**Background**

Vacuum furnaces and coating chambers pump down slowly below a few millibar, where their backing pumps lose speed. Their operators need a Roots mechanical booster pump between chamber and backing pump. The gas may be rich in oxygen, and no lubricant may reach the chamber.

**Goals**

- Displace at least 1,000 m³/h at full speed.
- Reach 0.0002 mbar with a two-stage backing pump.
- Hold a lasting pressure difference of 90 mbar.
- Start at atmospheric pressure together with the backing pump, from a plain on-off starter with an overload relay, and stay on at high inlet pressure without tripping it.
- Build 800 a year.

**Constraints**

- Inlet on top: ISO-F160, 225 mm flange, eight M10 on 200 mm. Outlet below: ISO-F100, 165 mm flange, eight M8 on 145 mm.
- Floor frame: four M16 bolts, 220 mm apart along the pump and 257 mm across.
- At most 1,100 mm long, 450 mm wide and 400 mm high over everything, and 165 kg without oil. It is lifted in by crane.
- The lines press down through the flange centres with 2,400 N at the inlet and 1,800 N at the outlet.
- A stock IEC motor that the site can replace, of 3 kW at most, on 400 V, three-phase, 50 Hz.
- Cooling water: 3 L/min at 2 to 6 bar and 5 to 35 °C, G3/8 male connections. Ambient 5 to 40 °C.
- No hydrocarbons anywhere inside.
- The maker is a pump builder that turns, mills, grinds, cuts gears, works sheet and tube, and assembles. Its suppliers offer sand, die and investment castings, forgings, mouldings, extrusions, heat treatment, coatings and catalogue parts.

---

**Starting against a full atmosphere**

The hard case is the start. Two-lobe rotors in 163 mm bores, 300 mm long, displace 6.9 L a turn: the bore's section of 20,870 mm² less the rotor's 9,300 or so, times two rotors, times the length. That is about 1,200 m³/h at 2,900 rpm. But 90 mbar across 6.9 L takes 9,000 × 0.0069 / 2π = 9.9 N m, which is all that 3 kW gives at that speed. At atmospheric pressure the rotors would ask for far more.

One answer is a relief valve from outlet to inlet. To pass 0.33 m³/s at 90 mbar it needs a bore of about 75 mm, with its seat in the process gas, and the motor's 3 kW would heat gas that goes round and round past the rotors. I choose a fluid coupling. The rotors slow down until the load fits the torque, and the heat goes into oil that water can cool.

Its circuit is 115 mm across. In PFPE oil, which suits oxygen, I expect it to stall at 0.0023 × density × speed² × diameter⁵ = 8.0 N m. Hot oil drag takes another 0.6 to 1.3 N m and the seals 0.4, so the motor carries 9.0 to 9.7 of its 9.9 N m. A circuit of 120 mm would pass 9.9 N m by itself and overload the motor.

So 8.0 N m holds only 72 to 73 mbar. Cutting the rotors to exactly 1,000 m³/h would raise that to about 85, still short of 90. The present rotors keep the larger displacement and fall short. For 90 mbar they must shrink to 260 mm (1,160 × 260 / 300 = 1,005 m³/h), and the circuit must grow to pass 9.9 × 260 / 300 = 8.6 N m. With the seals' 0.4 that leaves 0.9 N m for the oil's drag of up to 1.3, so a test must show that a lower sump level keeps it there and still feeds and cools the coupling, and that the slip stays within 3%. The feet, 53 mm wide and 220 mm apart, would also reach 6.5 mm past each end of the shorter stator, so its end flanges and foot pads have to be laid out anew.

**Fitting a coupling into the length**

The motor stands in line with one rotor. Beside the pump, its 250 mm flange and the pump's 382 mm would far exceed 450 mm. The shafts lie side by side: stacked, the headplate alone would stand 382 mm high, with 18 mm left for feet, and the gas would cross sideways.

A packaged coupling with its own two bearings and a flexible coupling at each end would make the pump longer and put two more bearings into hot oil. Instead the impeller hangs on the motor's shaft and the runner on the rotor's, 2 mm apart, with no shared bearing. A nose on the rotor stands 0.5 mm clear inside the hub all round and carries it only while the motor is dismounted. Air pushes the hub inward with 160 N (1 bar on the 45 mm seal track), so a cone-point screw on a ramped key draws it back onto the motor shaft's shoulder.

**Gaps that survive a hot rotor**

Nothing may touch in the chamber. The tip gap is 0.18 mm and the gap between lobes 0.36. A rotor 100 K hotter than the stator grows 0.09 mm in radius and 0.33 mm in length. The tolerances of dowels, seats and lobes take another 0.07 of the tip gap. That leaves 0.02, so the rotors' heat must be measured before release. For the growth in length, I fix each rotor at the drive end with a 0.12 mm end gap and leave 0.43 at the gear end, of which the rotor and its shaft out to the fixed bearing take 0.36. Stator and headplates are cast iron and the rotors ductile iron, so they grow nearly alike when evenly warm.

The 6206 bearings at the drive end sit in carriers that slide in the headplate, and half shims under the carriers' flanges set the small gap. The 6306 bearings at the gear end float under 180 N wave springs. All four have C4 clearance, because tight journals and hot inner rings use it up.

Two 50-tooth, module 2 helical gears keep the lobes apart. Their play is 0.16 mm at the pitch circle, less than half the lobe gap. One gear is keyed. The other sits on a 1:10 taper sleeve, so that the lobes can be set with feeler gauges before its nut is tightened.

**Keeping oil and air out of the gas**

If the gear and coupling covers held air, four rotor seals would have to hold a full bar next to the chamber. I evacuate both covers. A filtered drilling joins the coupling space to the outlet side, and a copper pipe joins the two covers. PTFE lips then only keep oil mist back, helped by throwers and drain slots. Air is left at one shaft, the motor's. There two FKM seals stand with an oil reservoir between them at atmospheric pressure, so a worn inner seal leaks oil into the sump, not air.

**Where the stall heat goes**

A lasting stall puts 2.4 kW into the coupling's oil. Six 1 mm holes in the shell bleed about 3 L/min of it, which leaves some 26 K hotter than the sump. The rim throws sump oil into a cast trough, and a tube refills the coupling through the shell's eye, where surplus spills.

With drag, 2.9 kW must leave through the water, which warms by 14 K at 3 L/min. Ten passes of 10 mm copper tube through 25 copper plates lie in the sump. I estimate the oil at 45 to 60 K over the water. The same water then runs through a coil under the gears.

**Making 800 a year**

Stator, headplates and covers have cored rooms and bosses, and 800 a year suits sand casting. That asks for 1° of draft or more and for stock on the sealing faces. The covers are A356 aluminium: they hold roughly 4.5 L of metal, so iron would add some 20 kg and break the mass limit. The coupling's wheels are cast and turned, and the trough is gravity die cast. Rings and sleeves are turned, with the clamped faces ground. Most thin plates are laser cut and tubes are bent. The gear teeth are finish hobbed, nitrided and polished, not ground. Motor, bearings, seals, glasses, filter, temperature switch and fittings are bought.

Four feet of 6 mm S355 carry the stator. A motor-side foot takes about 1,800 N, half the pump's weight and a quarter of the line loads. At 24.5 mm from the leg's middle to the floor hole, on a section 53 mm wide, that bends it to 140 MPa.

**Order of assembly**

Feet go on the stator, then the drive headplate, rotors and gear headplate. Sleeves, seals, throwers and bearings follow, and the end gaps are shimmed. Next come gears and lobe timing, then trough and coupling. The covers go on with their coolers inside, then the drive seals and the motor, with the leg under its lower bolts. Windows, pipes, plugs and the temperature switch finish it, before a helium leak test, oil and a run.

**Check against the brief**

The model that follows still lacks the shorter rotors and the larger circuit for 90 mbar. They, the open tests and measurements, and the temperature switch's setting hold up its release.

- Displacement: met, about 1,160 m³/h with the coupling's 3% slip, against 1,000. The shorter rotors would leave 1,005.
- 0.0002 mbar: to be tested.
- 90 mbar: missed, 72 to 73 mbar.
- Start and lasting stall: to be tested. The motor's margin may be only 0.2 N m, and the oil temperatures are estimates.
- Envelope: met, 959 × 395 × 334 mm of 1,100 × 450 × 400, with the gear window's frame and the rear pipe.
- Mass: met, 150 kg of 165. Two eye bolts lift 200 kg at a slant.
- Line loads: met at the feet, 140 MPa against a yield of 355.
- Flanges, floor bolts and water threads: met, with eight M10 on 200 mm, eight M8 on 145, 17 mm holes at 220 × 257 and G3/8 male ends.
- Replaceable stock motor: met by an IEC 100L of 3 kW for 400 V, 50 Hz, except that the site must move the ramped key over to the new motor's shaft.
- Water pressure: met by the tubes, as at 6 bar the widest, 12 × 1, sees 3 MPa, and annealed copper yields at 33 or more. The brazed joints and fittings, and the flow at 2 bar, are to be tested. Cooling at 35 °C water and 40 °C ambient: to be tested.
- No lubricant in the chamber: not shown. The chamber must be wiped and checked for oil after repeated pump-downs and a stall.
- No hydrocarbons: not shown yet. The PFPE oil has none, if the parts are degreased. The anaerobic sealant and thread lock are organic, and common grades don't suit oxygen-rich gas, so oxygen-approved ones must be found, or O-rings and locking washers drawn instead.
- 800 a year: the processes suit that number; machine hours are not costed.

Two weak spots take a part each. The centre of mass lies almost over the motor-side feet, so on these alone about 100 N on the motor's cowl would tip the loose pump. A leg of 5 mm steel therefore sits under the two lower motor bolts. It ends 2 mm above the feet's soles, so that it never lifts them off the floor frame, and 6 mm above the floor while the rubber pads are in. The loose pump tips by about 1.4° and rests on it; to go over the leg takes some 1,300 N on the cowl. The pump must still be bolted down, and since a floor frame may have nothing under the leg, the crane must hold the pump there until the bolts are tight.

Without water, a lasting stall would overheat the oil unnoticed. A hand-reset temperature switch reaches 16 mm into the coupling's sump, low on the front, and the site wires it to break the starter's coil circuit. Its setting is to be worked out from a stall with water at 35 °C, as the oil temperatures are estimates; until then the site must watch the flow. Two more points stay open. Bearings of normal clearance would run pinched, so the spare parts list must name C4. The hobbed gears may be louder than ground ones; their noise is to be measured, and the buyer asked whether it will do.

design.py (build123d, millimetres) builds the pieces and their assembly, and ends with product, the parts list, where each made piece names the folder of its shop programs. Its other words: bodies: what moves as one, the first standing still; joins: how the copies of a body hold; joints: a tree, each at 0 in the pose drawn; after: joints that move first; holds_by: the pair that keeps a setting, or hand, or load; flexible: thin and springy; couples: gears, screws, belts and cables; order: each copy with the way it comes from, and how far; show: about six seconds of the product at work; comes_out: pulls right out; yearly: how many are made in a year; spec: the ratings, loads, sizes and flows of such a product; drives: what moves each axis; tools: tool points with their payload; harnesses: wires and cables with their ends, holds and runs, cut to length; fills: oil, gas, sand, potting or vacuum in a vessel, not drawn; tolerances: datums, sizes and fits that matter, by piece. Part 1 of 5:

FILE: design.py
"""Roots mechanical booster pump with fluid coupling: 1,195 m3/h, 3 kW, ISO160 inlet, ISO100 outlet."""

from contextlib import suppress
from itertools import accumulate
from math import acos, atan, copysign, cos, degrees, hypot, pi, radians, sin, sqrt, tan

from build123d import *


# Axes. A size that ends in _AT is a distance along the shafts from the inlet's axis.
AXIS_HEIGHT = 186
CENTRES = 102
PITCH_R = CENTRES / 2
DRAFT = tan(radians(1))
EDGE_BREAK = 0.4  # on the castings' cut edges that a hand meets

# Threads: major diameter, pitch
M4, M5, M6, M8, M10, M12 = (4, 0.7), (5, 0.8), (6, 1), (8, 1.25), (10, 1.5), (12, 1.75)
M12_FINE, M20_FINE, M24_FINE, M25_FINE = (12, 1.5), (20, 1.5), (24, 1.5), (25, 1.5)
G1_8, G1_4, G3_8, G1_2 = (9.73, 0.907), (13.16, 1.337), (16.66, 1.337), (20.96, 1.814)
M4_CLEAR, M5_CLEAR, M6_CLEAR, M10_CLEAR = 4.5, 5.5, 6.6, 11

# Stator
STATOR_END_AT = 150
STATOR_FLANGE_AT = 130
STATOR_FLANGE_R = 118
BARREL_R = 90
BORE_R = 81.5
RIB_PITCH, RIB_TIP, RIB_DRAFT = 67, 7, tan(radians(1.5))
ROOT_R, BLEND_R, EDGE_R = 5, 3, 2.5
PLENUM_HALF = 61
THROAT_HALF, PLENUM_WALL, PLENUM_END_AT = 44, 9, 128
PORT_HEIGHT = 136
INLET_OD, INLET_BORE, INLET_BOLTS, INLET_T, INLET_NECK = 225, 153, 200, 18, 177  # ISO-F160
OUTLET_OD, OUTLET_BORE, OUTLET_BOLTS, OUTLET_T = 165, 102, 145, 13  # ISO-F100
BLANK_T, CAP_T = 3, 1.5
EYE_AT, EYE_PAD_R, EYE_SHIFT, EYE_PAD_HALF = 111, 124.5, 26, 18
EYE_SHANK = 18
GAUGE_AT, GAUGE_Y, GAUGE_SEAT = 122, -48, 116.5
DOWEL_D, DOWEL_LENGTH, DOWEL_Y = 10, 30, 156
DOWEL_POSITION, DIAMOND_PLAY, DIAMOND_LAND, DIAMOND_NECK = 0.05, 0.03, 1.5, 1
DOWEL_BOSS_R, DOWEL_BOSS_AT, LOW_BOSS_AT, LOCATOR_D, LOCATOR_AT = 9, 117, 122, 18, 140.5
GAUGE_SPOT, GAUGE_DEPTH, FOOT_PIN, FOOT_PIN_DEPTH = 21, 14, 5, 11
DATE_PAD_D, DATE_PAD_TURN, DATE_PAD_HEIGHT = 10, -73, 99
PAD_STOCK = 2  # skimmed off the cast pads and bosses

# Feet
FOOT_AT, FOOT_WIDTH, FOOT_T = 110, 53, 6
FOOT_BEND_R = 7.5
FOOT_TOE, FOOT_HOLE, FOOT_LEG = 151, 128.5, 101
FOOT_PAD_R, FOOT_TOP_SHIFT, FOOT_PIN_SHIFT, FOOT_BOLT_SHIFT = 122, -9, 6, 22.5
PAD_T, PAD_STEM, PAD_BARB = 4, 17, 0.3
PAD_SOLE = (52, 34)
LEG_T, LEG_HOLE, LEG_ARCH_R = 5, 13.5, 95
LEG_SIDE = [(45, PAD_T + 2 - AXIS_HEIGHT, 5), (90, -95, 10), (90, -62, 5)]  # from the motor's axis; it ends 2 above the feet's soles

# Headplates
HEAD_T, HEAD_STEP = 38, 17
RIM_R = 140
JOINT_AT = STATOR_END_AT + HEAD_T
HEAD_BOSS_Z = 23
HEAD_SCREW_R, HEAD_SCREW_D, HEAD_SINK_D, HEAD_SCREW_SINK, HEAD_THREAD = 104, 9, 15, 13, 12
HEAD_SCREW_PITCH = 52  # along the straight sides
JACK_ANGLES = (60, 120, 240, 300)
DOWEL_PLUG_SINK, DOWEL_PLUG_THREAD = 2, 14.5
COVER_DOWEL_D, COVER_THREAD, CLAMP_THREAD, TROUGH_THREAD = 8, 13, 14, 12
COVER_DOWEL_LENGTH, COVER_DOWEL_SHANK = 24, 14
RETURN_W, RETURN_FROM, RETURN_TO, RETURN_DEPTH = 12, 28, 41, 26
WELL_IN, WELL_OUT, WELL_FLOOR = 52, 92, 14
FILTER_HEIGHT, PASSAGE_Z, PASSAGE_MOUTH, MOUTH_D = 50, 9.5, -55, 5
PASSAGE_STEPS = [(10.5, 105), (8, STATOR_FLANGE_R + FILTER_HEIGHT + 2)]  # diameter and depth

# Rotors and their bearings
TIP_GAP, FIXED_GAP, FREE_GAP = 0.18, 0.12, 0.43  # the free end lets a rotor run 100 K hotter than the stator
LOBE_HOLE = 50
BEARING_BORE, HUB_BORE, HUB_OD, FIT, PRESS = 30, 28, 42, 0.02, 0.01
JOURNAL = BEARING_BORE + PRESS
SHOULDER_AT, SEAL_AT, THROWER_AT, BEARING_AT = 151, 154, 164.5, 168.5
SLEEVE_OD, SEAL_OD, SEAL_W = 35, 52, 7
BEARING_OD, BEARING_RING, BEARING_W = 72, 43.4, 19  # 6306
FIXED_BEARING_AT, FIXED_OD, FIXED_RING, FIXED_W = 177, 62, 40.2, 16  # 6206
ABUTMENT_D, FIXED_ABUTMENT_D = 62, 56
SPRING_T, SPRING_H = 0.9, 3  # 6 high when free; its 180 N take up the bearings' play against the gears' thrust of 20 N
BEARING_SET = 0.1  # under that spring the fixed bearing's inner ring runs so far beyond its outer ring
SHIM_T, NIP_SHIM_BORE, NIP = 0.5, 50, 0.1  # the DIN 988 pack on the outer ring stands proud of the carrier by the nip
CARRIER_T, CARRIER_SPIGOT, CARRIER_PLAY, CARRIER_LEAD, CARRIER_JACK = 5, 16, 0.01, 0.5, (34, 21)
HUB_AT, DRIVE_HUB_AT, CARRIER_AT = BEARING_AT + BEARING_W, FIXED_BEARING_AT + FIXED_W, JOINT_AT + SHIM_T
CARRIER_OD, CARRIER_SEAT, CLAMP_AT = BEARING_OD - CARRIER_PLAY, FIXED_BEARING_AT - BEARING_SET - CARRIER_AT, CARRIER_AT + CARRIER_T + NIP
HEAD_SEATS = {SLEEVE_OD + 1: HEAD_T, SEAL_OD: JOINT_AT - SEAL_AT, ABUTMENT_D: RETURN_DEPTH, BEARING_OD: BEARING_W + 2 * SHIM_T}  # diameter: depth
HEAD_LEAD_INS = [(BEARING_OD, HEAD_T, 0.3), (SEAL_OD, HEAD_T - RETURN_DEPTH, 0.8)]  # diameter, level, chamfer
THROWER_OD, THROWER_HUB, THROWER_BORE, THROWER_T = 56, 40, BEARING_BORE + 0.1, 1.5
CLAMP_SIDE, CLAMP_SCREWS, CLAMP_T = 78, 62, 4
SPRING_CAP_T, SPRING_CAP_SINK, SPRING_RECESS = 6, 11, HUB_AT + SPRING_H - JOINT_AT
WASHER_T, NUT_W, RELIEF, CENTRE_DEPTH = 4, 12, 1.25, 5
KEY_W, KEY_H, KEY_LENGTH, KEY_EDGE, KEY_SINK, KEYWAY_DEPTH, KEYWAY_R, KEY_AT = 8, 7, 25, 0.3, 4, 3.3, 0.5, 208  # DIN 6885

# Timing gears
# Their flanks are finish hobbed, nitrided and polished instead of ground
MODULE, TEETH, PRESSURE_ANGLE, BACKLASH = 2, 50, 20, 0.08
HELIX = degrees(acos(MODULE * TEETH / CENTRES))
GEAR_LEAD = pi * CENTRES / tan(radians(HELIX))
TEETH_FROM, TEETH_W, GEAR_LENGTH, GEAR_FILLET = 12.5, 22, 39.5, 1
TAPER_OD, TAPER_BORE, TAPER_LENGTH, TAPER, TAPER_SLIT = 40, HUB_BORE - FIT, 35, 0.1, 1.5
TAPER_FROM, TAPER_BAND = 6, [-0.01, 0.01]  # where the gear's cone begins on the sleeve's, and the limits of their gauge diameters
DISC_OD, DISC_BORE, DISC_T, DISC_Z, DISC_SCREWS, DISC_THREAD = 150, 56, 2, 36.5, 72, 12

# Covers
COVER_FLANGE_T, COVER_SEAT, COVER_SCREW_R, COVER_MOUTH_R, COVER_HOLE, COVER_SPOT = 15.5, 13.5, 130.5, 114, 9, 14
COVER_RING_R, COVER_CORD, COVER_GROOVE_W, COVER_GROOVE_DEPTH = 120, 3.5, 4.8, 2.7
COVER_WALL, END_WALL, PORT_WALL = 8, 10, 12
GEAR_COVER_LENGTH, GEAR_COVER_R, GEAR_COVER_END_R = 88, 122, 102
BLISTER_HEIGHT, BLISTER_R, BLISTER_END, FILLER_BOSS_R = 98, 30, 67, 21
SUMP_HALF, SUMP_DEPTH = 89, 120
FILLER_HEAD, FILLER_HEAD_H, FILLER_FLATS, FILLER_COLLAR, FILLER_LENGTH = 31, 10, 24, 5, 14
FILLER_GLAND_D, FILLER_GLAND, GEAR_FILLER_DEPTH = 29.5, 1.5, 28
PLUG_SPOT, FILLER_SPOT, COLLAR_SPOT, SEALING_RING_T, PLUG_LENGTH = 23, 33, 30, 1.5, 12
NAMEPLATE_H, NAMEPLATE_T, NAMEPLATE_PINS, NAMEPLATE_PIN, NAMEPLATE_PIN_LENGTH = 58, 0.8, (147, 50.5), 2, 4
NAMEPLATE_BAND, NAMEPLATE_SEAT, NAMEPLATE_EDGE = NAMEPLATE_H + 1, GEAR_COVER_LENGTH - 1.5, 0.3
MOTOR_AT = 365
COUPLING_COVER_LENGTH = MOTOR_AT - JOINT_AT
COUPLING_COVER_R, COUPLING_COVER_BACK = 123.5, 167
MOTOR_PAD_CORNER, MOTOR_PAD_REACH = -34, -64
SIDE_PAD_Y, SIDE_PAD_HALF = 168, 57
SIDE_PLATE_AT, SIDE_PLATE, SIDE_PLATE_T, SIDE_PLATE_CORNER = 256, 107, 16, 7
SIDE_SCREWS, SIDE_SINK_D, SIDE_SCREW_SINK = 46, 12, 6
HATCH_D, HATCH_WALL, HATCH_RING, HATCH_GROOVE_W, HATCH_THREAD = 68, 20, 74, 3.5, 11.5
WINDOW_AT, SEAL_WINDOW_HEIGHT, SUMP_WINDOW_HEIGHT, TURN_WINDOW_SHIFT = 332.5, 30, -45.5, 14
GEAR_WINDOW = (97, -53.5)
BEZEL, BEZEL_T, BEZEL_SCREWS, BEZEL_SKIRT, BEZEL_SINK, WINDOW_D, WINDOW_CHAMFER = 45, 6, 32.5, 26, 10, 26, 0.8
GLASS_D, GLASS_T, SMALL_CORD, SMALL_GLAND, BEZEL_THREAD = 32, 4, 2.5, 1.9, 11.5
REFLECTOR_H, REFLECTOR_T, REFLECTOR_HOLE, GEAR_WINDOW_WALL, SIDE_WINDOW_WALL = 7, 1, 4, 19, 28
VENT_AT, VENT_SEAT, VENT_SPOT, VENT_WALL = 330, 116.5, 50, 13
MOTOR_THREAD, WEEP_W, SEAT_SLOT_LENGTH, RESERVOIR_R, RESERVOIR_HALF, GALLERY_W = 23.5, 7, 140, 38, 12, 16
DRAIN_SEAT, DRAIN_BOSS_R, DRAIN_WALL = 127, 16, 14
SWITCH_SEAT, SWITCH_TURN, SWITCH_Z, SWITCH_STEM = 120.8, -50, 100, 26

# Fluid coupling. The shell's eye is a weir that keeps the circuit a good half full. Stalled in PFPE oil at 2,900 rpm
# it then passes 0.0023 x density x speed^2 x diameter^5 = 8.0 N m, which holds 72 mbar across the rotors; they may bear 90.
# The hot sump drags 0.6 to 1.3 N m at the rim and the seals 0.4, so the motor carries 9.0 to 9.7 of its rated 9.9 N m.
# The bleed holes pass 3 l/min of warm oil, which takes the circuit's 2.4 kW out 26 K over the sump. From a full trough the feed tube
# passes about three times what they do, in cold oil as in hot, and the rest spills over the weir.
COUPLING_AT, COUPLING_GAP, SHELL_GAP = 256, 2, 5
CIRCUIT_IN, CIRCUIT_OUT, SHELL_EYE_R, EYE_FLARE = 28, 57.5, 43.5, 2
BOWL_DEPTH, BOWL_R, BOWL_WALL = 15, 13, 4
IMPELLER_VANES, RUNNER_VANES, VANE_T, VANE_DRAFT, VANE_ROOT = 20, 18, 2.5, 2, 2
COUPLING_R, COUPLING_FLANGE_T, SHELL_FLANGE_T, REGISTER_H = 77, 8, 10, 3
COUPLING_SCREW_R, COUPLING_SINK_D = 70, 11.2  # ISO 10642
BLEEDS, BLEED_D = 6, 1
SHELL_R = CIRCUIT_OUT + BOWL_WALL + COUPLING_GAP
IMPELLER_AT = COUPLING_AT + COUPLING_GAP / 2
RUNNER_HUB_END_AT, WASHER_RECESS_R = IMPELLER_AT - COUPLING_GAP - WASHER_T, 24  # the whole nut stands out of the runner, for spanner and key
IMPELLER_LENGTH, SPIGOT_D, HUB_FLANGE_D, HUB_SCREW_R, HUB_THREAD = 29, 44, 68, 28, 10
STEADY_AT, STEADY_END_AT, STEADY_BORE, STEADY_PLAY = 270, 280, 18, 1
DRIVE_JOURNAL, DRIVE_SEAL_W, SEAL_SHOULDER_D, SEAL_SHOULDER_T = 45, 8, 54, 4
INNER_SEAL_OD, INNER_SEAL_AT, OUTER_SEAL_OD, OUTER_SEAL_AT = 62, 306, 72, 345
SEAL_LEAD, SEAL_LEAD_LENGTH = 1, 2.5  # DIN 3760
HUB_TAIL_D, HUB_FLOOR_D, HUB_CHIP_ROOM, HUB_FILLET = 43, 27.5, 6, 1
SET_SCREW_AT, SET_SCREW_TURN, SET_SCREW_LENGTH, SET_SCREW_TIP = 358, 150, 8, 1
MOTOR_KEY_LENGTH, KEY_RAMP = 50, 5
TROUGH_LENGTH, TROUGH_WALL, TROUGH_ROOF, TROUGH_BACK, TROUGH_FLOOR, TROUGH_FLOOR_T, TROUGH_GAP, TROUGH_DRAFT = 88, 3.5, 110, 21, 62, 10, 7, 1.5
HOOD_REACH, HOOD_R, HOOD_EDGE, LIP_AT, LIP_HEIGHT, NICHE_W, NICHE_LENGTH, SHUT_OFF = 98, 60, 41, 62, 86, 22, 29, 3.5
TROUGH_EARS, EAR_W, EAR_T = [(-92, 99, -42), (15, 50, 90)], 11, 5  # x, y, direction toward the wall
FEED_D, FEED_BEND_R, FEED_HOLE, FEED_LEAD, FEED_Z, FEED_HEIGHT, FEED_END = 18, 27, 18.3, 1, 15, 32.25, 44
FEED_FLANGE_LENGTH, FEED_FLANGE_W, FEED_FLANGE_T, FEED_SCREWS, FEED_SKIM, FEED_MARGIN, BRAZE_GAP = 44, 24, 3, (-16, -26), 1.5, 0.5, 0.1

# Pipes
COIL_D, COIL_BEND_R, COIL_HEIGHT, COIL_SOCKET, TUBE_WALL = 10, 20, -81, 6, 1
COIL_PORT, COIL_SPOT, COIL_GLAND_D, COIL_GLAND, COIL_GLAND_LEAD = 17, 28, 19.8, 2.7, 0.5
COIL_HEAD, COIL_HEAD_H, COIL_SLOT, STUB_LENGTH, LOCK_NUT, LOCK_NUT_H = 22, 8, 22.2, 15, 22, 4.5
GEAR_COIL_ENDS, GEAR_COIL_TURN, GEAR_COIL_SEAT = [(-40, 57), (40, 57)], 77, (37, 14)
FIRST_PASS, PASS_HEADINGS = (-125, -60), (-40, 50, -30, 40, -30, -50, 180, 185, 170)  # the cooler's tubes, and the way from each to the next
HAIRPIN_PITCH, HAIRPIN_Z, RETURN_PITCH, RETURN_Z = 30, 23, 25, 121
PLATES, PLATE_T, PLATE_PITCH = 25, 0.4, 3.5  # the cooler's fins
PLATE_OUTLINE = [(14, -106, 4), (14, -81, 4), (-22, -45, 4), (-147, -45, 2), (-112, -106, 105)]
STAY_OUTLINE = [(77, -106, 6), (77, -89, 6), (22, -89, 10), (-22, -45, 4), (-140, -45, 10), (-140, -9, 6), (-157, -9, 6), (-157, -28, 10), (-112, -106, 105)]
STAY_ANGLES, STAY_SCREW_R, STAY_T = (190, 280), 99, 4
STAY_SEAT, STAY_SPOT, STAY_THREAD, STAY_LUG = 28, 28, 16, (20, 25, 8)  # the lug's width, length and reach past the screw
LINK_D, LINK_BEND_R, LINK_BOW, ELBOW_DROP, ELBOW_SOCKET, ELBOW_REACH = 12, 96, (-3, -117), 27, 14, 37
LINK_KNEE, LINK_RISE_R = (-240, 12), 3 * LINK_D
PIPE_D, PIPE_BEND_R, PIPE_TILT = 10, 15, 22.5  # its plane rises at that angle from the rear shaft, so that the union stands square on the stator's flange
PIPE_ELBOW_R, PIPE_RUN, PIPE_BOW = 84, 142, 160  # radii from that shaft
PIPE_BOW_AT, PIPE_BOW_HALF, PIPE_SWERVE, PIPE_TURN_AT = 209, 44, 42, 106
PIPE_RISE, PIPE_SOCKET, PIPE_REACH, PIPE_NUT, EXTENSION_LENGTH = 16, 12, 26, 17, 50
PIPE_SPOT, STUD_HEX, STUD_LENGTH, STUD_BORE = 22, 14, 8, 6
UNION_AT, UNION_R, UNION_FLAT, UNION_CROSSING = 140, STATOR_FLANGE_R - PAD_STOCK, 46, 15

# Motor: IEC 100L, flange B5
MOTOR_FLANGE, MOTOR_FLANGE_T, MOTOR_BOLTS, MOTOR_SPIGOT, MOTOR_SPIGOT_H = 250, 12, 215, 180, 4
MOTOR_SHAFT, MOTOR_SHAFT_LENGTH, MOTOR_LENGTH = 28, 60, 312
MOTOR_CORE_R, FIN_T, FIN_TIP, FIN_FROM, FIN_TO, LUG_AT, LUG_ROOT, LUG_TIP = 82, 2, 98, 28, 195, 55, 52, 83
LUG_SLOTS = (-82, -159)
CORE_Z, CORE_LENGTH, CAGE_R, AIR_GAP, MOTOR_JOURNAL = -122, 110, 42, 0.4, 34
COWL_FROM, COWL_R, COWL_FLAT, COWL_T, COWL_SCREW = 197, 98.5, 100, 2, 14
COWL_SWELL = [(0, 0.3), (12, 0.5), (23, 2), (33, 6), (39, 3.5), (45, 0.5), (51, 3.5), (57, 6), (67, 2), (78, 0.5)]  # angle, rise
WINDING_R, FRAME_BORE_R = MOTOR_CORE_R - 12, MOTOR_CORE_R - 5

# Terminal box and wiring
BOX_Z, BOX_SIDE, BOX_SEAM, BOX_REAR, BOX_SEAT, BOX_HIGH = -66, 74, 27, 48, 101, 36
ENTRY_X, ENTRY_Y, ENTRY_Z, GLAND_HIGH, GLAND_BORE, LID_BOSS_R = 40, 16, 15, 27, 13, 5.5
ENTRY_RECESS = 35  # takes a box spanner for the gland
GLAND_SEAL_OD, GLAND_SEAL_Z, GLAND_SEAL_LENGTH, GLAND_NIP, GLAND_PLUG_D = 17, 13, 11, 0.6, 12
BOX_WALL, BOX_ROOF, BOX_CORNER, ARCH_LEAN, LIP_T, LIP_LENGTH = 4, 32, 3, 3, 2, 4
GASKET_W, GASKET_T, GASKET_GAP, LID_SCREW_LENGTH, BOX_THREAD = 2, 1.5, 1.2, 45, 12
BOARD_W, BOARD_LENGTH, BOARD_T, BOARD_DEPTH, BOARD_FOOT, BOARD_SINK_D, BOARD_THREAD = 32, 50, 9, 16, 4, 8.5, 9
STUD_PITCH, STUD_COLLAR_D, STUD_COLLAR_H, STUD_HIGH, BARRIER_T, BARRIER_H = 18, 8, 2, 12.5, 2, 5
RING_T, STAR_LINK_W, STAR_LINK_T, EARTH_OFFSET, TERMINAL_SCREW_LENGTH = 0.8, 9, 1, 27.5, 10
M4_WASHER_T, M4_SPRING_T, M4_NUT_H = 0.8, 0.9, 3.2  # ISO 7089, DIN 127 B, ISO 4032
GROMMET_BORE, GROMMET_HOLE, GROMMET_OD, GROMMET_WEB, GROMMET_LIP, GROMMET_TURN = 5, 8, 12, 1.5, 1.8, 18
LEAD_D, LEAD_TAIL, LEAD_BOW_X, LEAD_BOW_DEPTH = 2.5, 9.6, 28, 11
LEAD_BOWS = [(56, 24), (40, -5), (42, -1)]  # from a grommet to each stud of its row: free length, and where the slack lies along the row

UP = (Align.CENTER, Align.CENTER, Align.MIN)
DOWN = (Align.CENTER, Align.CENTER, Align.MAX)
FLIP = Rot(180, 0, 0)


def facing(point, normal, x_dir=None):
    """A place on a face, z along the outward normal."""
    return Plane(point, x_dir=x_dir, z_dir=normal).location


def on_oval(radius, angle):
    """The point at that radius and angle from the nearer shaft."""
    side = 1 if cos(radians(angle)) > 0 else -1
    return side * PITCH_R + radius * cos(radians(angle)), radius * sin(radians(angle))


def slanted(radius, shift, up=1):
    """(y, z) on a pad at 45 degrees from the rear shaft; shift runs toward the pump's middle plane."""
    return PITCH_R + (radius - shift) / sqrt(2), up * (radius + shift) / sqrt(2)


def ring_of(radius, count, start=0):
    return [Rot(0, 0, start + 360 * k / count) * Pos(radius, 0, 0) for k in range(count)]


def square_of(pitch):
    return [Pos(x * pitch / 2, y * pitch / 2) for x in (-1, 1) for y in (-1, 1)]


# Places on the stator
HALF_TURNS = [Rot(0, 0, 0), Rot(0, 0, 180)]
STATOR_ENDS = [facing((0, 0, 0), (s, 0, 0), (0, s, 0)) for s in (1, -1)]
INLET_FACE, OUTLET_FACE = Pos(0, 0, PORT_HEIGHT), Pos(0, 0, -PORT_HEIGHT) * FLIP
INLET_HOLES = [INLET_FACE * p for p in ring_of(INLET_BOLTS / 2, 8, 22.5)]
OUTLET_HOLES = [OUTLET_FACE * p for p in ring_of(OUTLET_BOLTS / 2, 8, 22.5)]
FOOT_PLACES = [turn * Pos(x, 0, 0) for turn in HALF_TURNS for x in (-FOOT_AT, FOOT_AT)]
FOOT_BOLTS = [p * facing((0, *slanted(FOOT_PAD_R, FOOT_BOLT_SHIFT, -1)), (0, 1, -1), (1, 0, 0)) for p in FOOT_PLACES]
FOOT_PINS = [p * facing((0, *slanted(FOOT_PAD_R, FOOT_PIN_SHIFT, -1)), (0, 1, -1), (1, 0, 0)) for p in FOOT_PLACES]
EYE_PLACES = [Pos(-EYE_AT, 0, 0) * turn * facing((0, *slanted(EYE_PAD_R, EYE_SHIFT)), (0, 1, 1), (0, 1, -1)) for turn in HALF_TURNS]
EYE_PADS = [*EYE_PLACES, Pos(2 * EYE_AT, 0, 0) * EYE_PLACES[0]]
GAUGE_PORT = Pos(GAUGE_AT, GAUGE_Y, GAUGE_SEAT)
PIPE_PLANE = Pos(0, PITCH_R, 0) * Rot(PIPE_TILT, 0, 0)
UNION_PORT = PIPE_PLANE * facing((UNION_AT, UNION_R, 0), (0, 1, 0), (0, 0, 1))

# Places on a headplate: z runs outward from the chamber, y up
SHAFTS = [Pos(-PITCH_R, 0), Pos(PITCH_R, 0)]
HEAD_SCREWS = [Pos(*on_oval(HEAD_SCREW_R, 15 + 30 * k)) for k in range(12)] + [Pos(x * HEAD_SCREW_PITCH / 2, y * HEAD_SCREW_R) for x in (-1, 1) for y in (-1, 1)]
JACK_HOLES = [Pos(*on_oval(HEAD_SCREW_R, a)) for a in JACK_ANGLES]
DOWELS = [Pos(-DOWEL_Y, 0), Pos(DOWEL_Y, 0)]
GEAR_COVER_SCREWS = [Pos(*on_oval(COVER_SCREW_R, 45 * k - 22.5)) for k in range(8)] + [Pos(0, s * COVER_SCREW_R) for s in (1, -1)]
COUPLING_COVER_SCREWS = [Pos(*on_oval(COVER_SCREW_R, a)) for a in (-37.5, 37.5)] + GEAR_COVER_SCREWS[2:]  # the front pair clears the side pad
COVER_DOWELS = [Pos(*on_oval(COVER_SCREW_R, a)) for a in (-45, 135)]
COVER_DIAMOND = facing(COVER_DOWELS[1].position, (0, 0, 1), COVER_DOWELS[0].position)
CLAMP_HOLES = [shaft * p for shaft in SHAFTS for p in square_of(CLAMP_SCREWS)]
TROUGH_PLACE = SHAFTS[1]
TROUGH_HOLES = [Pos(x, y) for x, y, _ in TROUGH_EARS]
FILTER_PORT = Pos(0, FILTER_HEIGHT, HEAD_T)
PASSAGE_PORT = facing((0, PAD_STOCK - STATOR_FLANGE_R, PASSAGE_Z), (0, -1, 0))
EVACUATION_PORT = facing((-PITCH_R, RIM_R - PAD_STOCK, HEAD_BOSS_Z), (0, 1, 0))
CHAMBER_MOUTH = Pos(0, PASSAGE_MOUTH) * FLIP
UNION_MOUTH = Pos(*on_oval(UNION_R - UNION_CROSSING, PIPE_TILT))

# Gas passages: place, spot face, thread and its depth, drilling and its depth
PASSAGE = (PASSAGE_PORT, 13, M12_FINE, 12.5, *PASSAGE_STEPS[0])
FILTER_WAY = (FILTER_PORT, 0, G1_4, 11, 6, HEAD_T - PASSAGE_Z)
EVACUATION_WAY = (EVACUATION_PORT, PLUG_SPOT, G1_4, PLUG_LENGTH + 1, 8, RIM_R - WELL_OUT + 4)
UNION_WAY = (UNION_PORT, 0, G1_8, 10, STUD_BORE, UNION_CROSSING + 4)

# Blind threads of the stator: places, thread, depth
STATOR_FACES = [end * Pos(0, 0, STATOR_END_AT) for end in STATOR_ENDS]
STATOR_THREADS = [*[([face * p for p in HEAD_SCREWS], M8, HEAD_THREAD) for face in STATOR_FACES],
                  (INLET_HOLES, M10, 15), (OUTLET_HOLES, M8, 14), (FOOT_BOLTS, M10, 19), (EYE_PLACES, M12, EYE_SHANK + 3)]

# Places on the gear cover
GEAR_FILLERS = [facing((-PITCH_R, 137.5, 18), (0, 1, 0), (0, 0, 1)), facing((*on_oval(123, 135), 36), (-1, 1, 0), (0, 0, 1))]
GEAR_DRAIN = facing((22, -SUMP_DEPTH, 30), (0, -1, 0))
GEAR_WATER = [facing((x, -SUMP_DEPTH, z), (0, -1, 0), (0, 0, -1)) for x, z in GEAR_COIL_ENDS]
GEAR_COIL_STOP = GEAR_COIL_ENDS[0][1] + COIL_SLOT / 2
GEAR_COIL_SEATS = [(x, PORT_WALL - SUMP_DEPTH + GEAR_COIL_SEAT[1] / 2) for x, _ in GEAR_COIL_ENDS]
GEAR_WINDOW_PLACE = Pos(*GEAR_WINDOW, GEAR_COVER_LENGTH)
NAMEPLATE_HOLES = [Pos(x * NAMEPLATE_PINS[0], y * NAMEPLATE_PINS[1] / 2) for x in (-1, 0, 1) for y in (-1, 1)]

# Places on the coupling cover: its +x is the pump's front
HATCH = facing((SIDE_PAD_Y, 0, SIDE_PLATE_AT - JOINT_AT), (1, 0, 0), (0, 0, -1))
HATCH_HOLES = [Pos(x * SIDE_SCREWS, y * SIDE_SCREWS) for x in (-1, 0, 1) for y in (-1, 0, 1) if x or y]
TURN_WINDOW = Pos(-TURN_WINDOW_SHIFT, 0, SIDE_PLATE_T)
SIDE_WINDOWS = [facing((SIDE_PAD_Y, y, WINDOW_AT - JOINT_AT), (1, 0, 0), (0, 0, -1)) for y in (SEAL_WINDOW_HEIGHT, SUMP_WINDOW_HEIGHT)]
VENT_PORT = facing((PITCH_R, VENT_SEAT, VENT_AT - JOINT_AT), (0, 1, 0))
COUPLING_FILLER = facing((-PITCH_R, 121, 38), (0, 1, 0), (0, 0, 1))
COUPLING_DRAIN = facing((29, -DRAIN_SEAT, 36), (0, -1, 0), (0, 0, 1))
SWITCH_PORT = SHAFTS[1] * Rot(0, 0, SWITCH_TURN) * facing((SWITCH_SEAT, 0, SWITCH_Z), (1, 0, 0), (0, 0, 1))
BACK_SEAT = COUPLING_COVER_BACK - PAD_STOCK
PASS_STEPS = [Vector((HAIRPIN_PITCH, RETURN_PITCH)[k % 2], 0).rotate(Axis.Z, heading) for k, heading in enumerate(PASS_HEADINGS)]
PASSES = list(accumulate(PASS_STEPS, initial=Vector(FIRST_PASS)))
PASS_BENDS = [facing(p, (0, 0, 1), step) for p, step in zip(PASSES, PASS_STEPS)]
END_HAIRPINS = [PASS_BENDS[0], facing(PASSES[-1], (0, 0, 1), -PASS_STEPS[-1])]
COUPLING_WATER = [facing((p.X, p.Y, BACK_SEAT), (0, 0, 1), (0, -1, 0)) for p in (PASSES[0], PASSES[-1])]
COUPLING_COIL_ENDS = [facing(p.position, (0, 0, 1), (-p.position.Y, p.position.X + PITCH_R, 0)) for p in COUPLING_WATER]  # their heads lie along the wall
STAY_HOLES = [Pos(*on_oval(STAY_SCREW_R, angle)) * Rot(0, 0, angle) * FLIP for angle in STAY_ANGLES]
STAY_SEATS = [Pos(0, 0, STAY_SEAT) * p for p in STAY_HOLES]
PIPE_PORT = Pos(*on_oval(PIPE_ELBOW_R, 180 - PIPE_TILT), BACK_SEAT) * Rot(0, 0, 180 - PIPE_TILT)
MOTOR_SEAT = Pos(PITCH_R, 0, COUPLING_COVER_LENGTH)
MOTOR_HOLES = [MOTOR_SEAT * p for p in ring_of(MOTOR_BOLTS / 2, 4, 45)]
WEEP_FLOOR = SET_SCREW_AT - JOINT_AT - WEEP_W / 2
# The outer seal's drain, and the way from the rear to the hub's set screw
SEAT_SLOTS = [Pos(PITCH_R, 0, WEEP_FLOOR) * Rot(0, 0, angle) * Pos(SEAT_SLOT_LENGTH / 2, 0) for angle in (-90, SET_SCREW_TURN)]
DRIVE_SEALS = {INNER_SEAL_OD: MOTOR_AT - INNER_SEAL_AT, OUTER_SEAL_OD: MOTOR_AT - OUTER_SEAL_AT}  # diameter: depth
SEAL_WAYS = {d + 2 * SEAL_LEAD: depth - DRIVE_SEAL_W - SEAL_LEAD_LENGTH for d, depth in DRIVE_SEALS.items()}
MOTOR_BORES = {SEAL_SHOULDER_D: DRIVE_SEALS[INNER_SEAL_OD] + SEAL_SHOULDER_T, **DRIVE_SEALS, **SEAL_WAYS, MOTOR_SPIGOT: MOTOR_SPIGOT_H + 1}

# Places on the fluid coupling: z runs from the impeller's face toward the motor
SHELL_SCREWS = ring_of(COUPLING_SCREW_R, 8)
HUB_SCREWS = [Pos(0, 0, IMPELLER_LENGTH) * p for p in ring_of(HUB_SCREW_R, 6)]
BLEED_HOLES = [p * facing((0, 0, -SHELL_FLANGE_T), (1, 0, 0)) for p in ring_of(SHELL_R + BOWL_WALL, BLEEDS, 22.5)]
SET_SCREW = facing((0, HUB_TAIL_D / 2, SET_SCREW_AT - IMPELLER_AT), (0, 1, 0))

# The key on the motor's shaft, and the radius of the set screw's tip when its cone lies on the key's ramp
MOTOR_KEY_SEAT = facing((0, MOTOR_SHAFT / 2 - KEY_SINK, MOTOR_SHAFT_LENGTH / 2), (0, 1, 0), (0, 0, 1))
RAMP_TOP_AT = MOTOR_AT - (MOTOR_SHAFT_LENGTH - MOTOR_KEY_LENGTH) / 2 - KEY_RAMP
SET_SCREW_R = MOTOR_SHAFT / 2 - KEY_SINK + KEY_H - (SET_SCREW_AT - SET_SCREW_TIP / 2 - RAMP_TOP_AT)


# Features that several pieces share


def outline(points, plane=Plane.XY):
    """A closed sketch; a third number rounds that corner."""
    with BuildSketch(plane) as sketch:
        Polygon(*[p[:2] for p in points], align=None)
        for p in points:
            if len(p) > 2:
                fillet(sketch.vertices().sort_by_distance((p[0], p[1], 0))[0], p[2])
    return sketch.sketch


def turned(points, mode=Mode.ADD):
    """Revolves an (r, z) section about z."""
    revolve(outline(points, Plane.XZ), Axis.Z, mode=mode)


def oval(points):
    """An (r, z) section carried round both shafts."""
    with BuildPart() as body:
        extrude(outline(points, Plane.YZ), amount=PITCH_R, both=True)
        mirror(about=Plane.XZ)
        for side in (1, -1):
            revolve(outline(points, Plane.YZ.offset(side * PITCH_R)), Axis((side * PITCH_R, 0, 0), (0, 0, -side)), 180)
    return body.part


def on_rim(edge):
    x, y, _ = edge @ 0.5
    return hypot(max(abs(x) - PITCH_R, 0), y) > RIM_R - 2


def apart_from(body, axis):
    """All edges but those of the face that lies furthest along the axis."""
    spared = body.faces().sort_by(axis)[-1].edges()
    return [edge for edge in body.edges() if edge not in spared]


def blend(edges, radius):
    """A cast fillet along a run of edges, rolled from the longest edge at which it can start."""
    for first in edges.sort_by(SortBy.LENGTH, reverse=True):
        with suppress(ValueError):
            return fillet([first, *edges], radius)
    raise ValueError(f"no room for a blend of R{radius}")


def rims(body, *places):
    """The outline of each machined face that lies in the plane of one of the places."""
    flats = body.faces().filter_by(GeomType.PLANE)
    return ShapeList(edge for plane in map(Plane, places) for face in flats.filter_by(plane) if plane.contains(face.center(), 0.001) for edge in face.outer_wire().edges())


def block(x, y, z, radius):
    """A box between three pairs of limits, with all edges rounded."""
    with BuildPart() as body:
        with Locations((sum(x) / 2, sum(y) / 2, sum(z) / 2)):
            Box(abs(x[1] - x[0]), abs(y[1] - y[0]), abs(z[1] - z[0]))
        fillet(body.edges(), radius)
    return body.part


def boss(radius, tail, height, edge, draft=3):
    """A drafted D-shaped boss under z = 0. Its tail runs along -x, toward the parting, and widens and rises that way."""
    with BuildPart() as body:
        for z, r in ((0, radius), (-height, radius + height * tan(radians(draft)))):
            side = Vector(r, 0).rotate(Axis.Z, 88)
            end = side.Y + (tail + side.X) * tan(radians(2))
            with BuildSketch(Rot(0, 1.5, 0) * Pos(0, 0, z)):
                with BuildLine():
                    ThreePointArc((side.X, -side.Y), (r, 0), side)
                    Polyline(side, (-tail, end), (-tail, -end), (side.X, -side.Y))
                make_face()
        loft(ruled=True)
        fillet(body.faces().sort_by(Axis.Z)[-1].edges().sort_by(Axis.X)[1:], edge)
    return body.part


def drilled(places, d, depth):
    with Locations(*places):
        Cylinder(d / 2, depth, align=DOWN, mode=Mode.SUBTRACT)


def spot_faced(places, d, height=12):
    with Locations(*places):
        Cylinder(d / 2, height, align=UP, mode=Mode.SUBTRACT)


def tapped(places, thread, depth):
    """A blind thread; the core hole runs three pitches further."""
    d, pitch = thread
    core, floor = round(d - pitch, 1) / 2, -depth - 3 * pitch
    with BuildPart(mode=Mode.PRIVATE) as hole:
        turned([(0, 0), (d / 2, 0), (d / 2, -depth), (core, -depth), (core, floor), (0, floor)])
    with Locations(*places):
        add(hole.part, mode=Mode.SUBTRACT)


def lead_in(places, d, size):
    with Locations(*places):
        Cone(d / 2, d / 2 + size, size, align=DOWN, mode=Mode.SUBTRACT)


def passage(place, spot, size, thread_depth, d, depth):
    if spot:
        spot_faced([place], spot, RIM_R - STATOR_FLANGE_R)
    tapped([place], size, thread_depth)
    drilled([place], d, depth)


def hexagon(flats, z0, z1, mode=Mode.ADD, plane=Plane.XY):
    with BuildSketch(plane.offset(z0)) as sketch:
        RegularPolygon(flats / 2, 6, major_radius=False)
    extrude(sketch.sketch, amount=z1 - z0, mode=mode)


def chamfered_hexagon(flats, z0, z1, plane=Plane.XY):
    r, drop = 0.48 * flats, flats / 10
    with BuildPart(mode=Mode.PRIVATE) as nut:
        turned([(0, z0), (r, z0), (r + 1.5 * drop, z0 + drop), (r + 1.5 * drop, z1 - drop), (r, z1), (0, z1)])
        hexagon(flats, z0, z1, Mode.INTERSECT)
    add(plane * nut.part)


def window_bores(wall, reflector=True):
    """Diameters and depths for oil, reflector and glass. The reflector, or else a lip, backs the O-ring against the vacuum."""
    return {WINDOW_D - 4: wall, WINDOW_D: GLASS_T + (REFLECTOR_H + 0.2 if reflector else 0.3), GLASS_D + 0.5: GLASS_T + SMALL_GLAND}


def window_seat(place, wall, reflector=True):
    """Recesses for glass and O-ring, and the bezel's four threads."""
    (bore, _), (seat, level), (glass, gland) = [(d / 2, -depth) for d, depth in window_bores(wall, reflector).items()]
    with BuildPart(mode=Mode.PRIVATE) as recess:
        turned([(0, 0), (glass, 0), (glass, gland), (seat, gland), (seat, level), (bore, level), (bore, -wall), (0, -wall)])
    add(place * recess.part, mode=Mode.SUBTRACT)
    tapped([place * p for p in square_of(BEZEL_SCREWS)], M5, BEZEL_THREAD)


def keyway(z0, z1):
    """DIN 6885 keyway in a hub."""
    with BuildSketch(Plane.XY.offset(z0)) as section:
        with Locations((0, HUB_BORE / 2 + KEYWAY_DEPTH - KEY_H / 2)):
            RectangleRounded(KEY_W, KEY_H, KEYWAY_R)
    extrude(section.sketch, amount=z1 - z0, mode=Mode.SUBTRACT)


def bent_path(corners, radius):
    """Straights and bends through the corner points; a fourth number is that corner's own radius."""
    points = [Vector(p[:3]) for p in corners]
    with BuildLine(mode=Mode.PRIVATE) as path:
        here = points[0]
        for before, corner, after, given in zip(points, points[1:], points[2:], corners[1:]):
            way_in, way_out = (corner - before).normalized(), (after - corner).normalized()
            setback = (*given, radius)[3] * tan(radians(way_in.get_angle(way_out)) / 2)
            Line(here, corner - way_in * setback)
            here = corner + way_out * setback
            TangentArc(corner - way_in * setback, here, tangent=way_in)
        Line(here, points[-1])
    return Wire(path.edges())


def bent_tube(path, d):
    with BuildPart() as tube:
        with BuildSketch(Plane(path @ 0, z_dir=path % 0)):
            Circle(d / 2)
            Circle(d / 2 - TUBE_WALL, mode=Mode.SUBTRACT)
        sweep(path=path)
    return tube.part


def make_ring(bore, od, width):
    with BuildPart() as ring:
        with BuildSketch():
            Circle(od / 2)
            Circle(bore / 2, mode=Mode.SUBTRACT)
        extrude(amount=width)
    return ring.part


# Stator and feet. The stator's mould parts on y = 0.


STATOR_SIDE = PITCH_R + STATOR_FLANGE_R
EAVES = on_oval(STATOR_FLANGE_R, 89)
# Slanted pads: middle, half width, the seat's radius, shift and slope of the outer side
EYE_PAD = (EYE_AT + 2, EYE_PAD_HALF + 2, EYE_PAD_R, EYE_SHIFT - EYE_PAD_HALF, 45)
FOOT_PAD = (FOOT_AT, FOOT_WIDTH / 2 - 1, FOOT_PAD_R, FOOT_TOP_SHIFT - 6, -20)


def stator_hull():
    """A quarter of the oval over the ribs, with a drafted roof, and both port flanges blended into it."""
    y, z = EAVES
    ports = [(0, PORT_HEIGHT), (INLET_OD / 2, PORT_HEIGHT), (INLET_OD / 2, 0), (OUTLET_OD / 2, 0), (OUTLET_OD / 2, -PORT_HEIGHT), (0, -PORT_HEIGHT)]
    with BuildPart() as hull:
        with BuildSketch(Plane.YZ):
            with BuildLine():
                Polyline((y, z), (0, z + y * DRAFT), (0, -z - y * DRAFT), (y, -z))
                ThreePointArc((y, z), (STATOR_SIDE, 0), (y, -z))
            make_face()
        extrude(amount=STATOR_END_AT, dir=(1, 0, 0))
        revolve(outline(ports, Plane.XZ), Axis.Z, 90)
        blend(hull.new_edges.filter_by(GeomType.LINE, reverse=True), BLEND_R)
    return hull.part


def bay_plan(x0, x1):
    """The room between two rib tips; it narrows toward the parting."""
    return outline([(x + side * (STATOR_SIDE - y) * RIB_DRAFT, y) for x, side in ((x0, 1), (x1, -1)) for y in (0, 2 * RIM_R)[::side]])

def stator_bay(x0, x1, wall, floor, rise):
    """The hollow between two ribs, down to barrel, plenums and inlet neck. Its ceiling is the back of the inlet flange."""
    far = STATOR_SIDE + 4 * ROOT_R
    with BuildPart() as bay:
        with BuildSketch(Plane.YZ):
            add(outline([(PLENUM_HALF, -floor), (far, -floor - far * DRAFT), (far, RIM_R), (wall, RIM_R)]))
            with Locations(SHAFTS[1] * HALF_TURNS[1]):
                Circle(BARREL_R, mode=Mode.SUBTRACT)
        extrude(amount=STATOR_END_AT, dir=(1, 0, 0))
        extrude(bay_plan(x0, x1), amount=2 * RIM_R, both=True, mode=Mode.INTERSECT)
        split(bisect_by=Plane((RIB_PITCH, INLET_NECK / 2, PORT_HEIGHT - INLET_T), z_dir=(-tan(radians(rise)), -DRAFT, 1)), keep=Keep.BOTTOM)
        Cylinder(INLET_NECK / 2, RIM_R, align=UP, mode=Mode.SUBTRACT)
        fillet(apart_from(bay, Axis.Y), ROOT_R)
    return bay.part


def pad_block(pad, inset=0.0):
    """All that lies inboard of a pad's outer side and beyond its inner end."""
    at, half, radius, shift, slope = pad
    y, z = slanted(radius + PAD_STOCK, shift + inset, copysign(1, slope))
    (near, far), top = [(u, z + (u - y) * tan(radians(slope))) for u in (PITCH_R, y + 15)], copysign(2 * RIM_R, slope)
    with BuildPart() as body:
        extrude(outline([near, (*far, 2 * ROOT_R), (far[0], top), (PITCH_R, top)], Plane.YZ), amount=STATOR_END_AT, dir=(1, 0, 0))
        split(bisect_by=Plane((at - half + inset, y, 0), z_dir=(1, -DRAFT, 0)))
        fillet(body.edges().sort_by_distance((at - half, y, z))[0], BLEND_R)
    return body.part


def end_bay(pads, boss_at):
    """The hollow beside an end flange, round the dowel boss and the pads."""
    with BuildPart() as bay:
        add(stator_bay(RIB_PITCH + RIB_TIP / 2, STATOR_FLANGE_AT, PLENUM_HALF, RIM_R, 3))
        with Locations(STATOR_ENDS[0] * Pos(DOWEL_Y, 0, boss_at) * FLIP):
            add(boss(DOWEL_BOSS_R, 25, 20, BLEND_R, draft=12), mode=Mode.SUBTRACT)
        blend(bay.new_edges, ROOT_R - 1)
        for pad in pads:
            add(pad_block(pad, 0.3), mode=Mode.SUBTRACT)
            blend(bay.new_edges, ROOT_R - 1)
    return bay.part


def stator_pad(pad, skimmed):
    """A pad that stands out of the oval and runs into the end flange, as cast or skimmed to its seat."""
    at, half, radius, shift, slope = pad
    up, rim, end = copysign(1, slope), STATOR_FLANGE_R - 0.4, at + half
    section = [(BORE_R, -end), (RIM_R, -end), (RIM_R, 0), (rim, 0, BLEND_R), (rim, ROOT_R), (BORE_R, ROOT_R)]
    axle = Plane((end, PITCH_R, 0), x_dir=Vector(0, 1).rotate(Axis.Z, 1), z_dir=(0, 0, -1))
    with BuildPart() as body:
        add(pad_block(pad))
        revolve(outline(section, axle), Axis(axle.origin, axle.y_dir * up), 88, mode=Mode.INTERSECT)
        fillet(body.edges().sort_by_distance((end - 2, *slanted(RIM_R - 10, shift, up)))[0], EDGE_R)
        split(bisect_by=Plane((0, PITCH_R, up * (rim + 0.2)), z_dir=(0, DRAFT, up)), keep=Keep.BOTTOM)
        fillet(body.edges().sort_by_distance((at - half, PITCH_R + 20, up * RIM_R))[0], EDGE_R)
        split(bisect_by=Plane((0, *slanted(radius + (0 if skimmed else PAD_STOCK), 0, up)), z_dir=(0, 1, up)), keep=Keep.BOTTOM)
    return body.part


def stator_outside(skimmed=True):
    """The stator casting, solid. Three of its four corners have a pad for an eye bolt."""
    with BuildPart() as ribbed:
        add(stator_hull())
        add(stator_bay(RIB_TIP / 2, RIB_PITCH - RIB_TIP / 2, PITCH_R, PORT_HEIGHT - OUTLET_T, 0), mode=Mode.SUBTRACT)
        blend(ribbed.new_edges, EDGE_R)
    corners = []
    for pads, boss_at in (([FOOT_PAD], LOW_BOSS_AT), ([FOOT_PAD, EYE_PAD], DOWEL_BOSS_AT)):
        with BuildPart() as corner:
            add(ribbed.part)
            add(end_bay(pads, boss_at), mode=Mode.SUBTRACT)
            blend(corner.new_edges, EDGE_R)
            add([stator_pad(pad, skimmed) for pad in pads])
            if EYE_PAD in pads:
                with Locations(facing((LOCATOR_AT, STATOR_SIDE + 0.5, 0), (0, 1, 0))):  # locating spot for the first cut
                    Cone(LOCATOR_D / 2, LOCATOR_D / 2 - 0.5, 2 * EDGE_R, align=DOWN)
        corners.append(corner.part)
    plain, padded = corners
    with BuildPart() as body:
        add([padded, padded.mirror(Plane.YZ), padded.mirror(Plane.YZ).mirror(Plane.XZ), plain.mirror(Plane.XZ)])
        with Locations(Rot(0, 0, DATE_PAD_TURN) * facing((INLET_NECK / 2 + 1, 0, DATE_PAD_HEIGHT), (1, 0, 0))):  # the foundry's date pad on the inlet neck
            Cone(DATE_PAD_D / 2 + 1.5, DATE_PAD_D / 2, 2, align=DOWN)
    return body.part


def stator_room(stock=0):
    """Both bores, the plenums and the two ports."""
    inner, roof = PLENUM_HALF - PLENUM_WALL, STATOR_FLANGE_R - PLENUM_WALL
    with BuildPart() as room:
        with BuildSketch(Plane.YZ):
            with Locations(*SHAFTS):
                Circle(BORE_R - stock)
        extrude(amount=STATOR_END_AT, both=True)
        side = [(THROAT_HALF, BARREL_R, 3), (inner, BARREL_R, 4), (inner, roof, 4)]
        half = [(y, -z, r) for y, z, r in reversed(side)] + side
        with BuildPart() as plenums:
            extrude(outline(half + [(-y, -z, r) for y, z, r in half], Plane.YZ), amount=PLENUM_END_AT, both=True)
            fillet(plenums.edges().filter_by(Axis.X, reverse=True), 3)
        neck, floor = INLET_BORE / 2 - stock, BARREL_R + stock
        turned([(0, floor), (neck, floor, BLEND_R) if stock else (neck, floor), (neck, PORT_HEIGHT), (0, PORT_HEIGHT)])
        with Locations((0, 0, -roof + 5)):
            Cylinder(OUTLET_BORE / 2 - stock, PORT_HEIGHT - roof + 5, align=DOWN)
    return room.part


def make_stator():
    with BuildPart() as stator:
        add(stator_outside())
        chamfer(rims(stator, INLET_FACE, OUTLET_FACE, *FOOT_BOLTS[::2], *EYE_PLACES), EDGE_BREAK)
        add(stator_room(), mode=Mode.SUBTRACT)
        for places, size, depth in STATOR_THREADS:
            tapped(places, size, depth)
        drilled([face * p for face in STATOR_FACES for p in DOWELS], DOWEL_D, STATOR_END_AT - DOWEL_BOSS_AT + 1)
        drilled(FOOT_PINS, FOOT_PIN, FOOT_PIN_DEPTH)
        spot_faced([GAUGE_PORT], GAUGE_SPOT, 2)
        drilled([GAUGE_PORT], G1_4[0], GAUGE_DEPTH)
        # flat and port for the equalising pipe, and the way on to the gear headplate
        with Locations(UNION_PORT):
            Box(UNION_FLAT, UNION_FLAT, 2 * PAD_STOCK, align=UP, mode=Mode.SUBTRACT)
        passage(*UNION_WAY)
        drilled([STATOR_FACES[0] * UNION_MOUTH], MOUTH_D, STATOR_END_AT - UNION_AT)
    return stator.part


TO_SOLE = Pos(0, -FOOT_HOLE, AXIS_HEIGHT - PAD_T)
FOOT_HOLES = [(TO_SOLE * facing((0, *slanted(FOOT_PAD_R + FOOT_T, shift, -1)), (0, 1, -1)), d) for shift, d in ((FOOT_BOLT_SHIFT, M10_CLEAR), (FOOT_PIN_SHIFT, FOOT_PIN))]


def make_foot():
    ground, heel, outer = PAD_T - AXIS_HEIGHT, FOOT_LEG + FOOT_T, FOOT_BEND_R + FOOT_T
    section = [(FOOT_TOE, ground), (FOOT_TOE, ground + FOOT_T), (heel, ground + FOOT_T, FOOT_BEND_R),
               (heel, heel - PITCH_R - (FOOT_PAD_R + FOOT_T) * sqrt(2), FOOT_BEND_R), slanted(FOOT_PAD_R + FOOT_T, FOOT_TOP_SHIFT, -1),
               slanted(FOOT_PAD_R, FOOT_TOP_SHIFT, -1), (FOOT_LEG, FOOT_LEG - PITCH_R - FOOT_PAD_R * sqrt(2), outer), (FOOT_LEG, ground, outer)]
    with BuildPart() as foot:
        extrude(outline(section, Plane(TO_SOLE * Plane.YZ.location)), amount=FOOT_WIDTH / 2, both=True)
        drilled([Pos(0, 0, FOOT_T)], PAD_STEM, FOOT_T)
        for place, d in FOOT_HOLES:
            drilled([place], d, FOOT_T)
    return foot.part


def make_rubber_pad():
    r = PAD_STEM / 2
    ribs = [p for z in range(2, FOOT_T + 12, 2) for p in ((r + PAD_BARB, z), (r - PAD_BARB, z + 1))]
    with BuildPart() as pad:
        with BuildSketch():
            RectangleRounded(*PAD_SOLE, 3)
        extrude(amount=-PAD_T)
        turned([(0, 0), (r - PAD_BARB, 0), *ribs, (r - 0.5, FOOT_T + 14, 2), (0, FOOT_T + 14)])
    return pad.part


def make_motor_leg():
    """It lies under the two lower motor bolts in place of washers, and catches the loose pump when the motor's overhang tips it."""
    with BuildPart() as leg:
        extrude(outline(LEG_SIDE + [(-x, *rest) for x, *rest in LEG_SIDE[::-1]]), amount=LEG_T, dir=(0, 0, 1))
        drilled([Pos(0, 0, LEG_T)], 2 * LEG_ARCH_R, LEG_T)
        drilled([Pos(0, 0, LEG_T) * p for p in ring_of(MOTOR_BOLTS / 2, 4, 45)[2:]], LEG_HOLE, LEG_T)
    return leg.part


def make_inlet_blank():
    with BuildPart() as blank:
        with BuildSketch():
            Circle(INLET_OD / 2)
            with PolarLocations(INLET_BOLTS / 2, 8, 22.5):
                Circle(M10_CLEAR / 2, mode=Mode.SUBTRACT)
        extrude(amount=BLANK_T)
    return blank.part


def make_outlet_cap():
    """Its thin skirt springs into the port."""
    r = OUTLET_BORE / 2
    with BuildPart() as cap:
        turned([(0, -CAP_T), (OUTLET_OD / 2, -CAP_T), (OUTLET_OD / 2, 0), (r - 0.1, 0), (r + 0.3, 8), (r - 0.5, 11), (r - 0.5 - CAP_T, 11),
                (r + 0.3 - CAP_T, 8), (r - 0.1 - CAP_T, 0), (0, 0)])
    return cap.part


# Headplates


def headplate_well():
    """The cored oil well round the bearing housings."""
    with BuildPart() as well:
        add(oval([(WELL_IN, HEAD_T), (WELL_IN + 1, WELL_FLOOR, 5), (WELL_OUT - 1, WELL_FLOOR, 5), (WELL_OUT, HEAD_T)]))
        # a rib for the equalising passage, and a land for the filter and trough
        for x0, x1, way in ((-12, 12, 1), (-14, PITCH_R + 21, -1)):
            extrude(outline([(x0 - 1.5, 0), (x1 + 1.5, 0), (x1, HEAD_T), (x0, HEAD_T)], Plane.XZ), amount=way * RIM_R, mode=Mode.SUBTRACT)
        flanks = [face for face in well.faces().filter_by(GeomType.PLANE) if abs(face.normal_at().X) > 0.9]
        fillet([edge for face in flanks for edge in face.edges() if edge.center().Z < HEAD_T - 1], 3)
    return well.part


def headplate_blank():
    """The casting's outside, with a boss for the evacuation port; its mould parts at the cover joint."""
    reach, side = PITCH_R + RIM_R + 1, [(14, HEAD_STEP, 4), (10, HEAD_BOSS_Z - 13, 5)]
    lug = [(-reach, HEAD_T), (reach, HEAD_T), (reach, HEAD_STEP), *[(s * u - PITCH_R, z, r) for s in (1, -1) for u, z, r in side[::s]], (-reach, HEAD_STEP)]
    with BuildPart() as blank:
        with Locations((0, 0, HEAD_T)):
            Box(2 * reach, 2 * reach, HEAD_T - HEAD_STEP, align=DOWN)
        extrude(outline(lug, Plane.XZ.offset(-BARREL_R)), amount=reach - BARREL_R, dir=(0, 1, 0))
        add(oval([(0, 0), (RIM_R - 1, 0), (RIM_R, HEAD_T), (0, HEAD_T)]), mode=Mode.INTERSECT)
        fillet([edge for edge in blank.edges() if edge.center().Z < HEAD_STEP + 1 and on_rim(edge)], 2.5)
        add(oval([(0, 0), (STATOR_FLANGE_R, 0), (STATOR_FLANGE_R + 1, 2 * HEAD_STEP), (0, 2 * HEAD_STEP)]))
        blend(blank.new_edges, 3)
    return blank.part
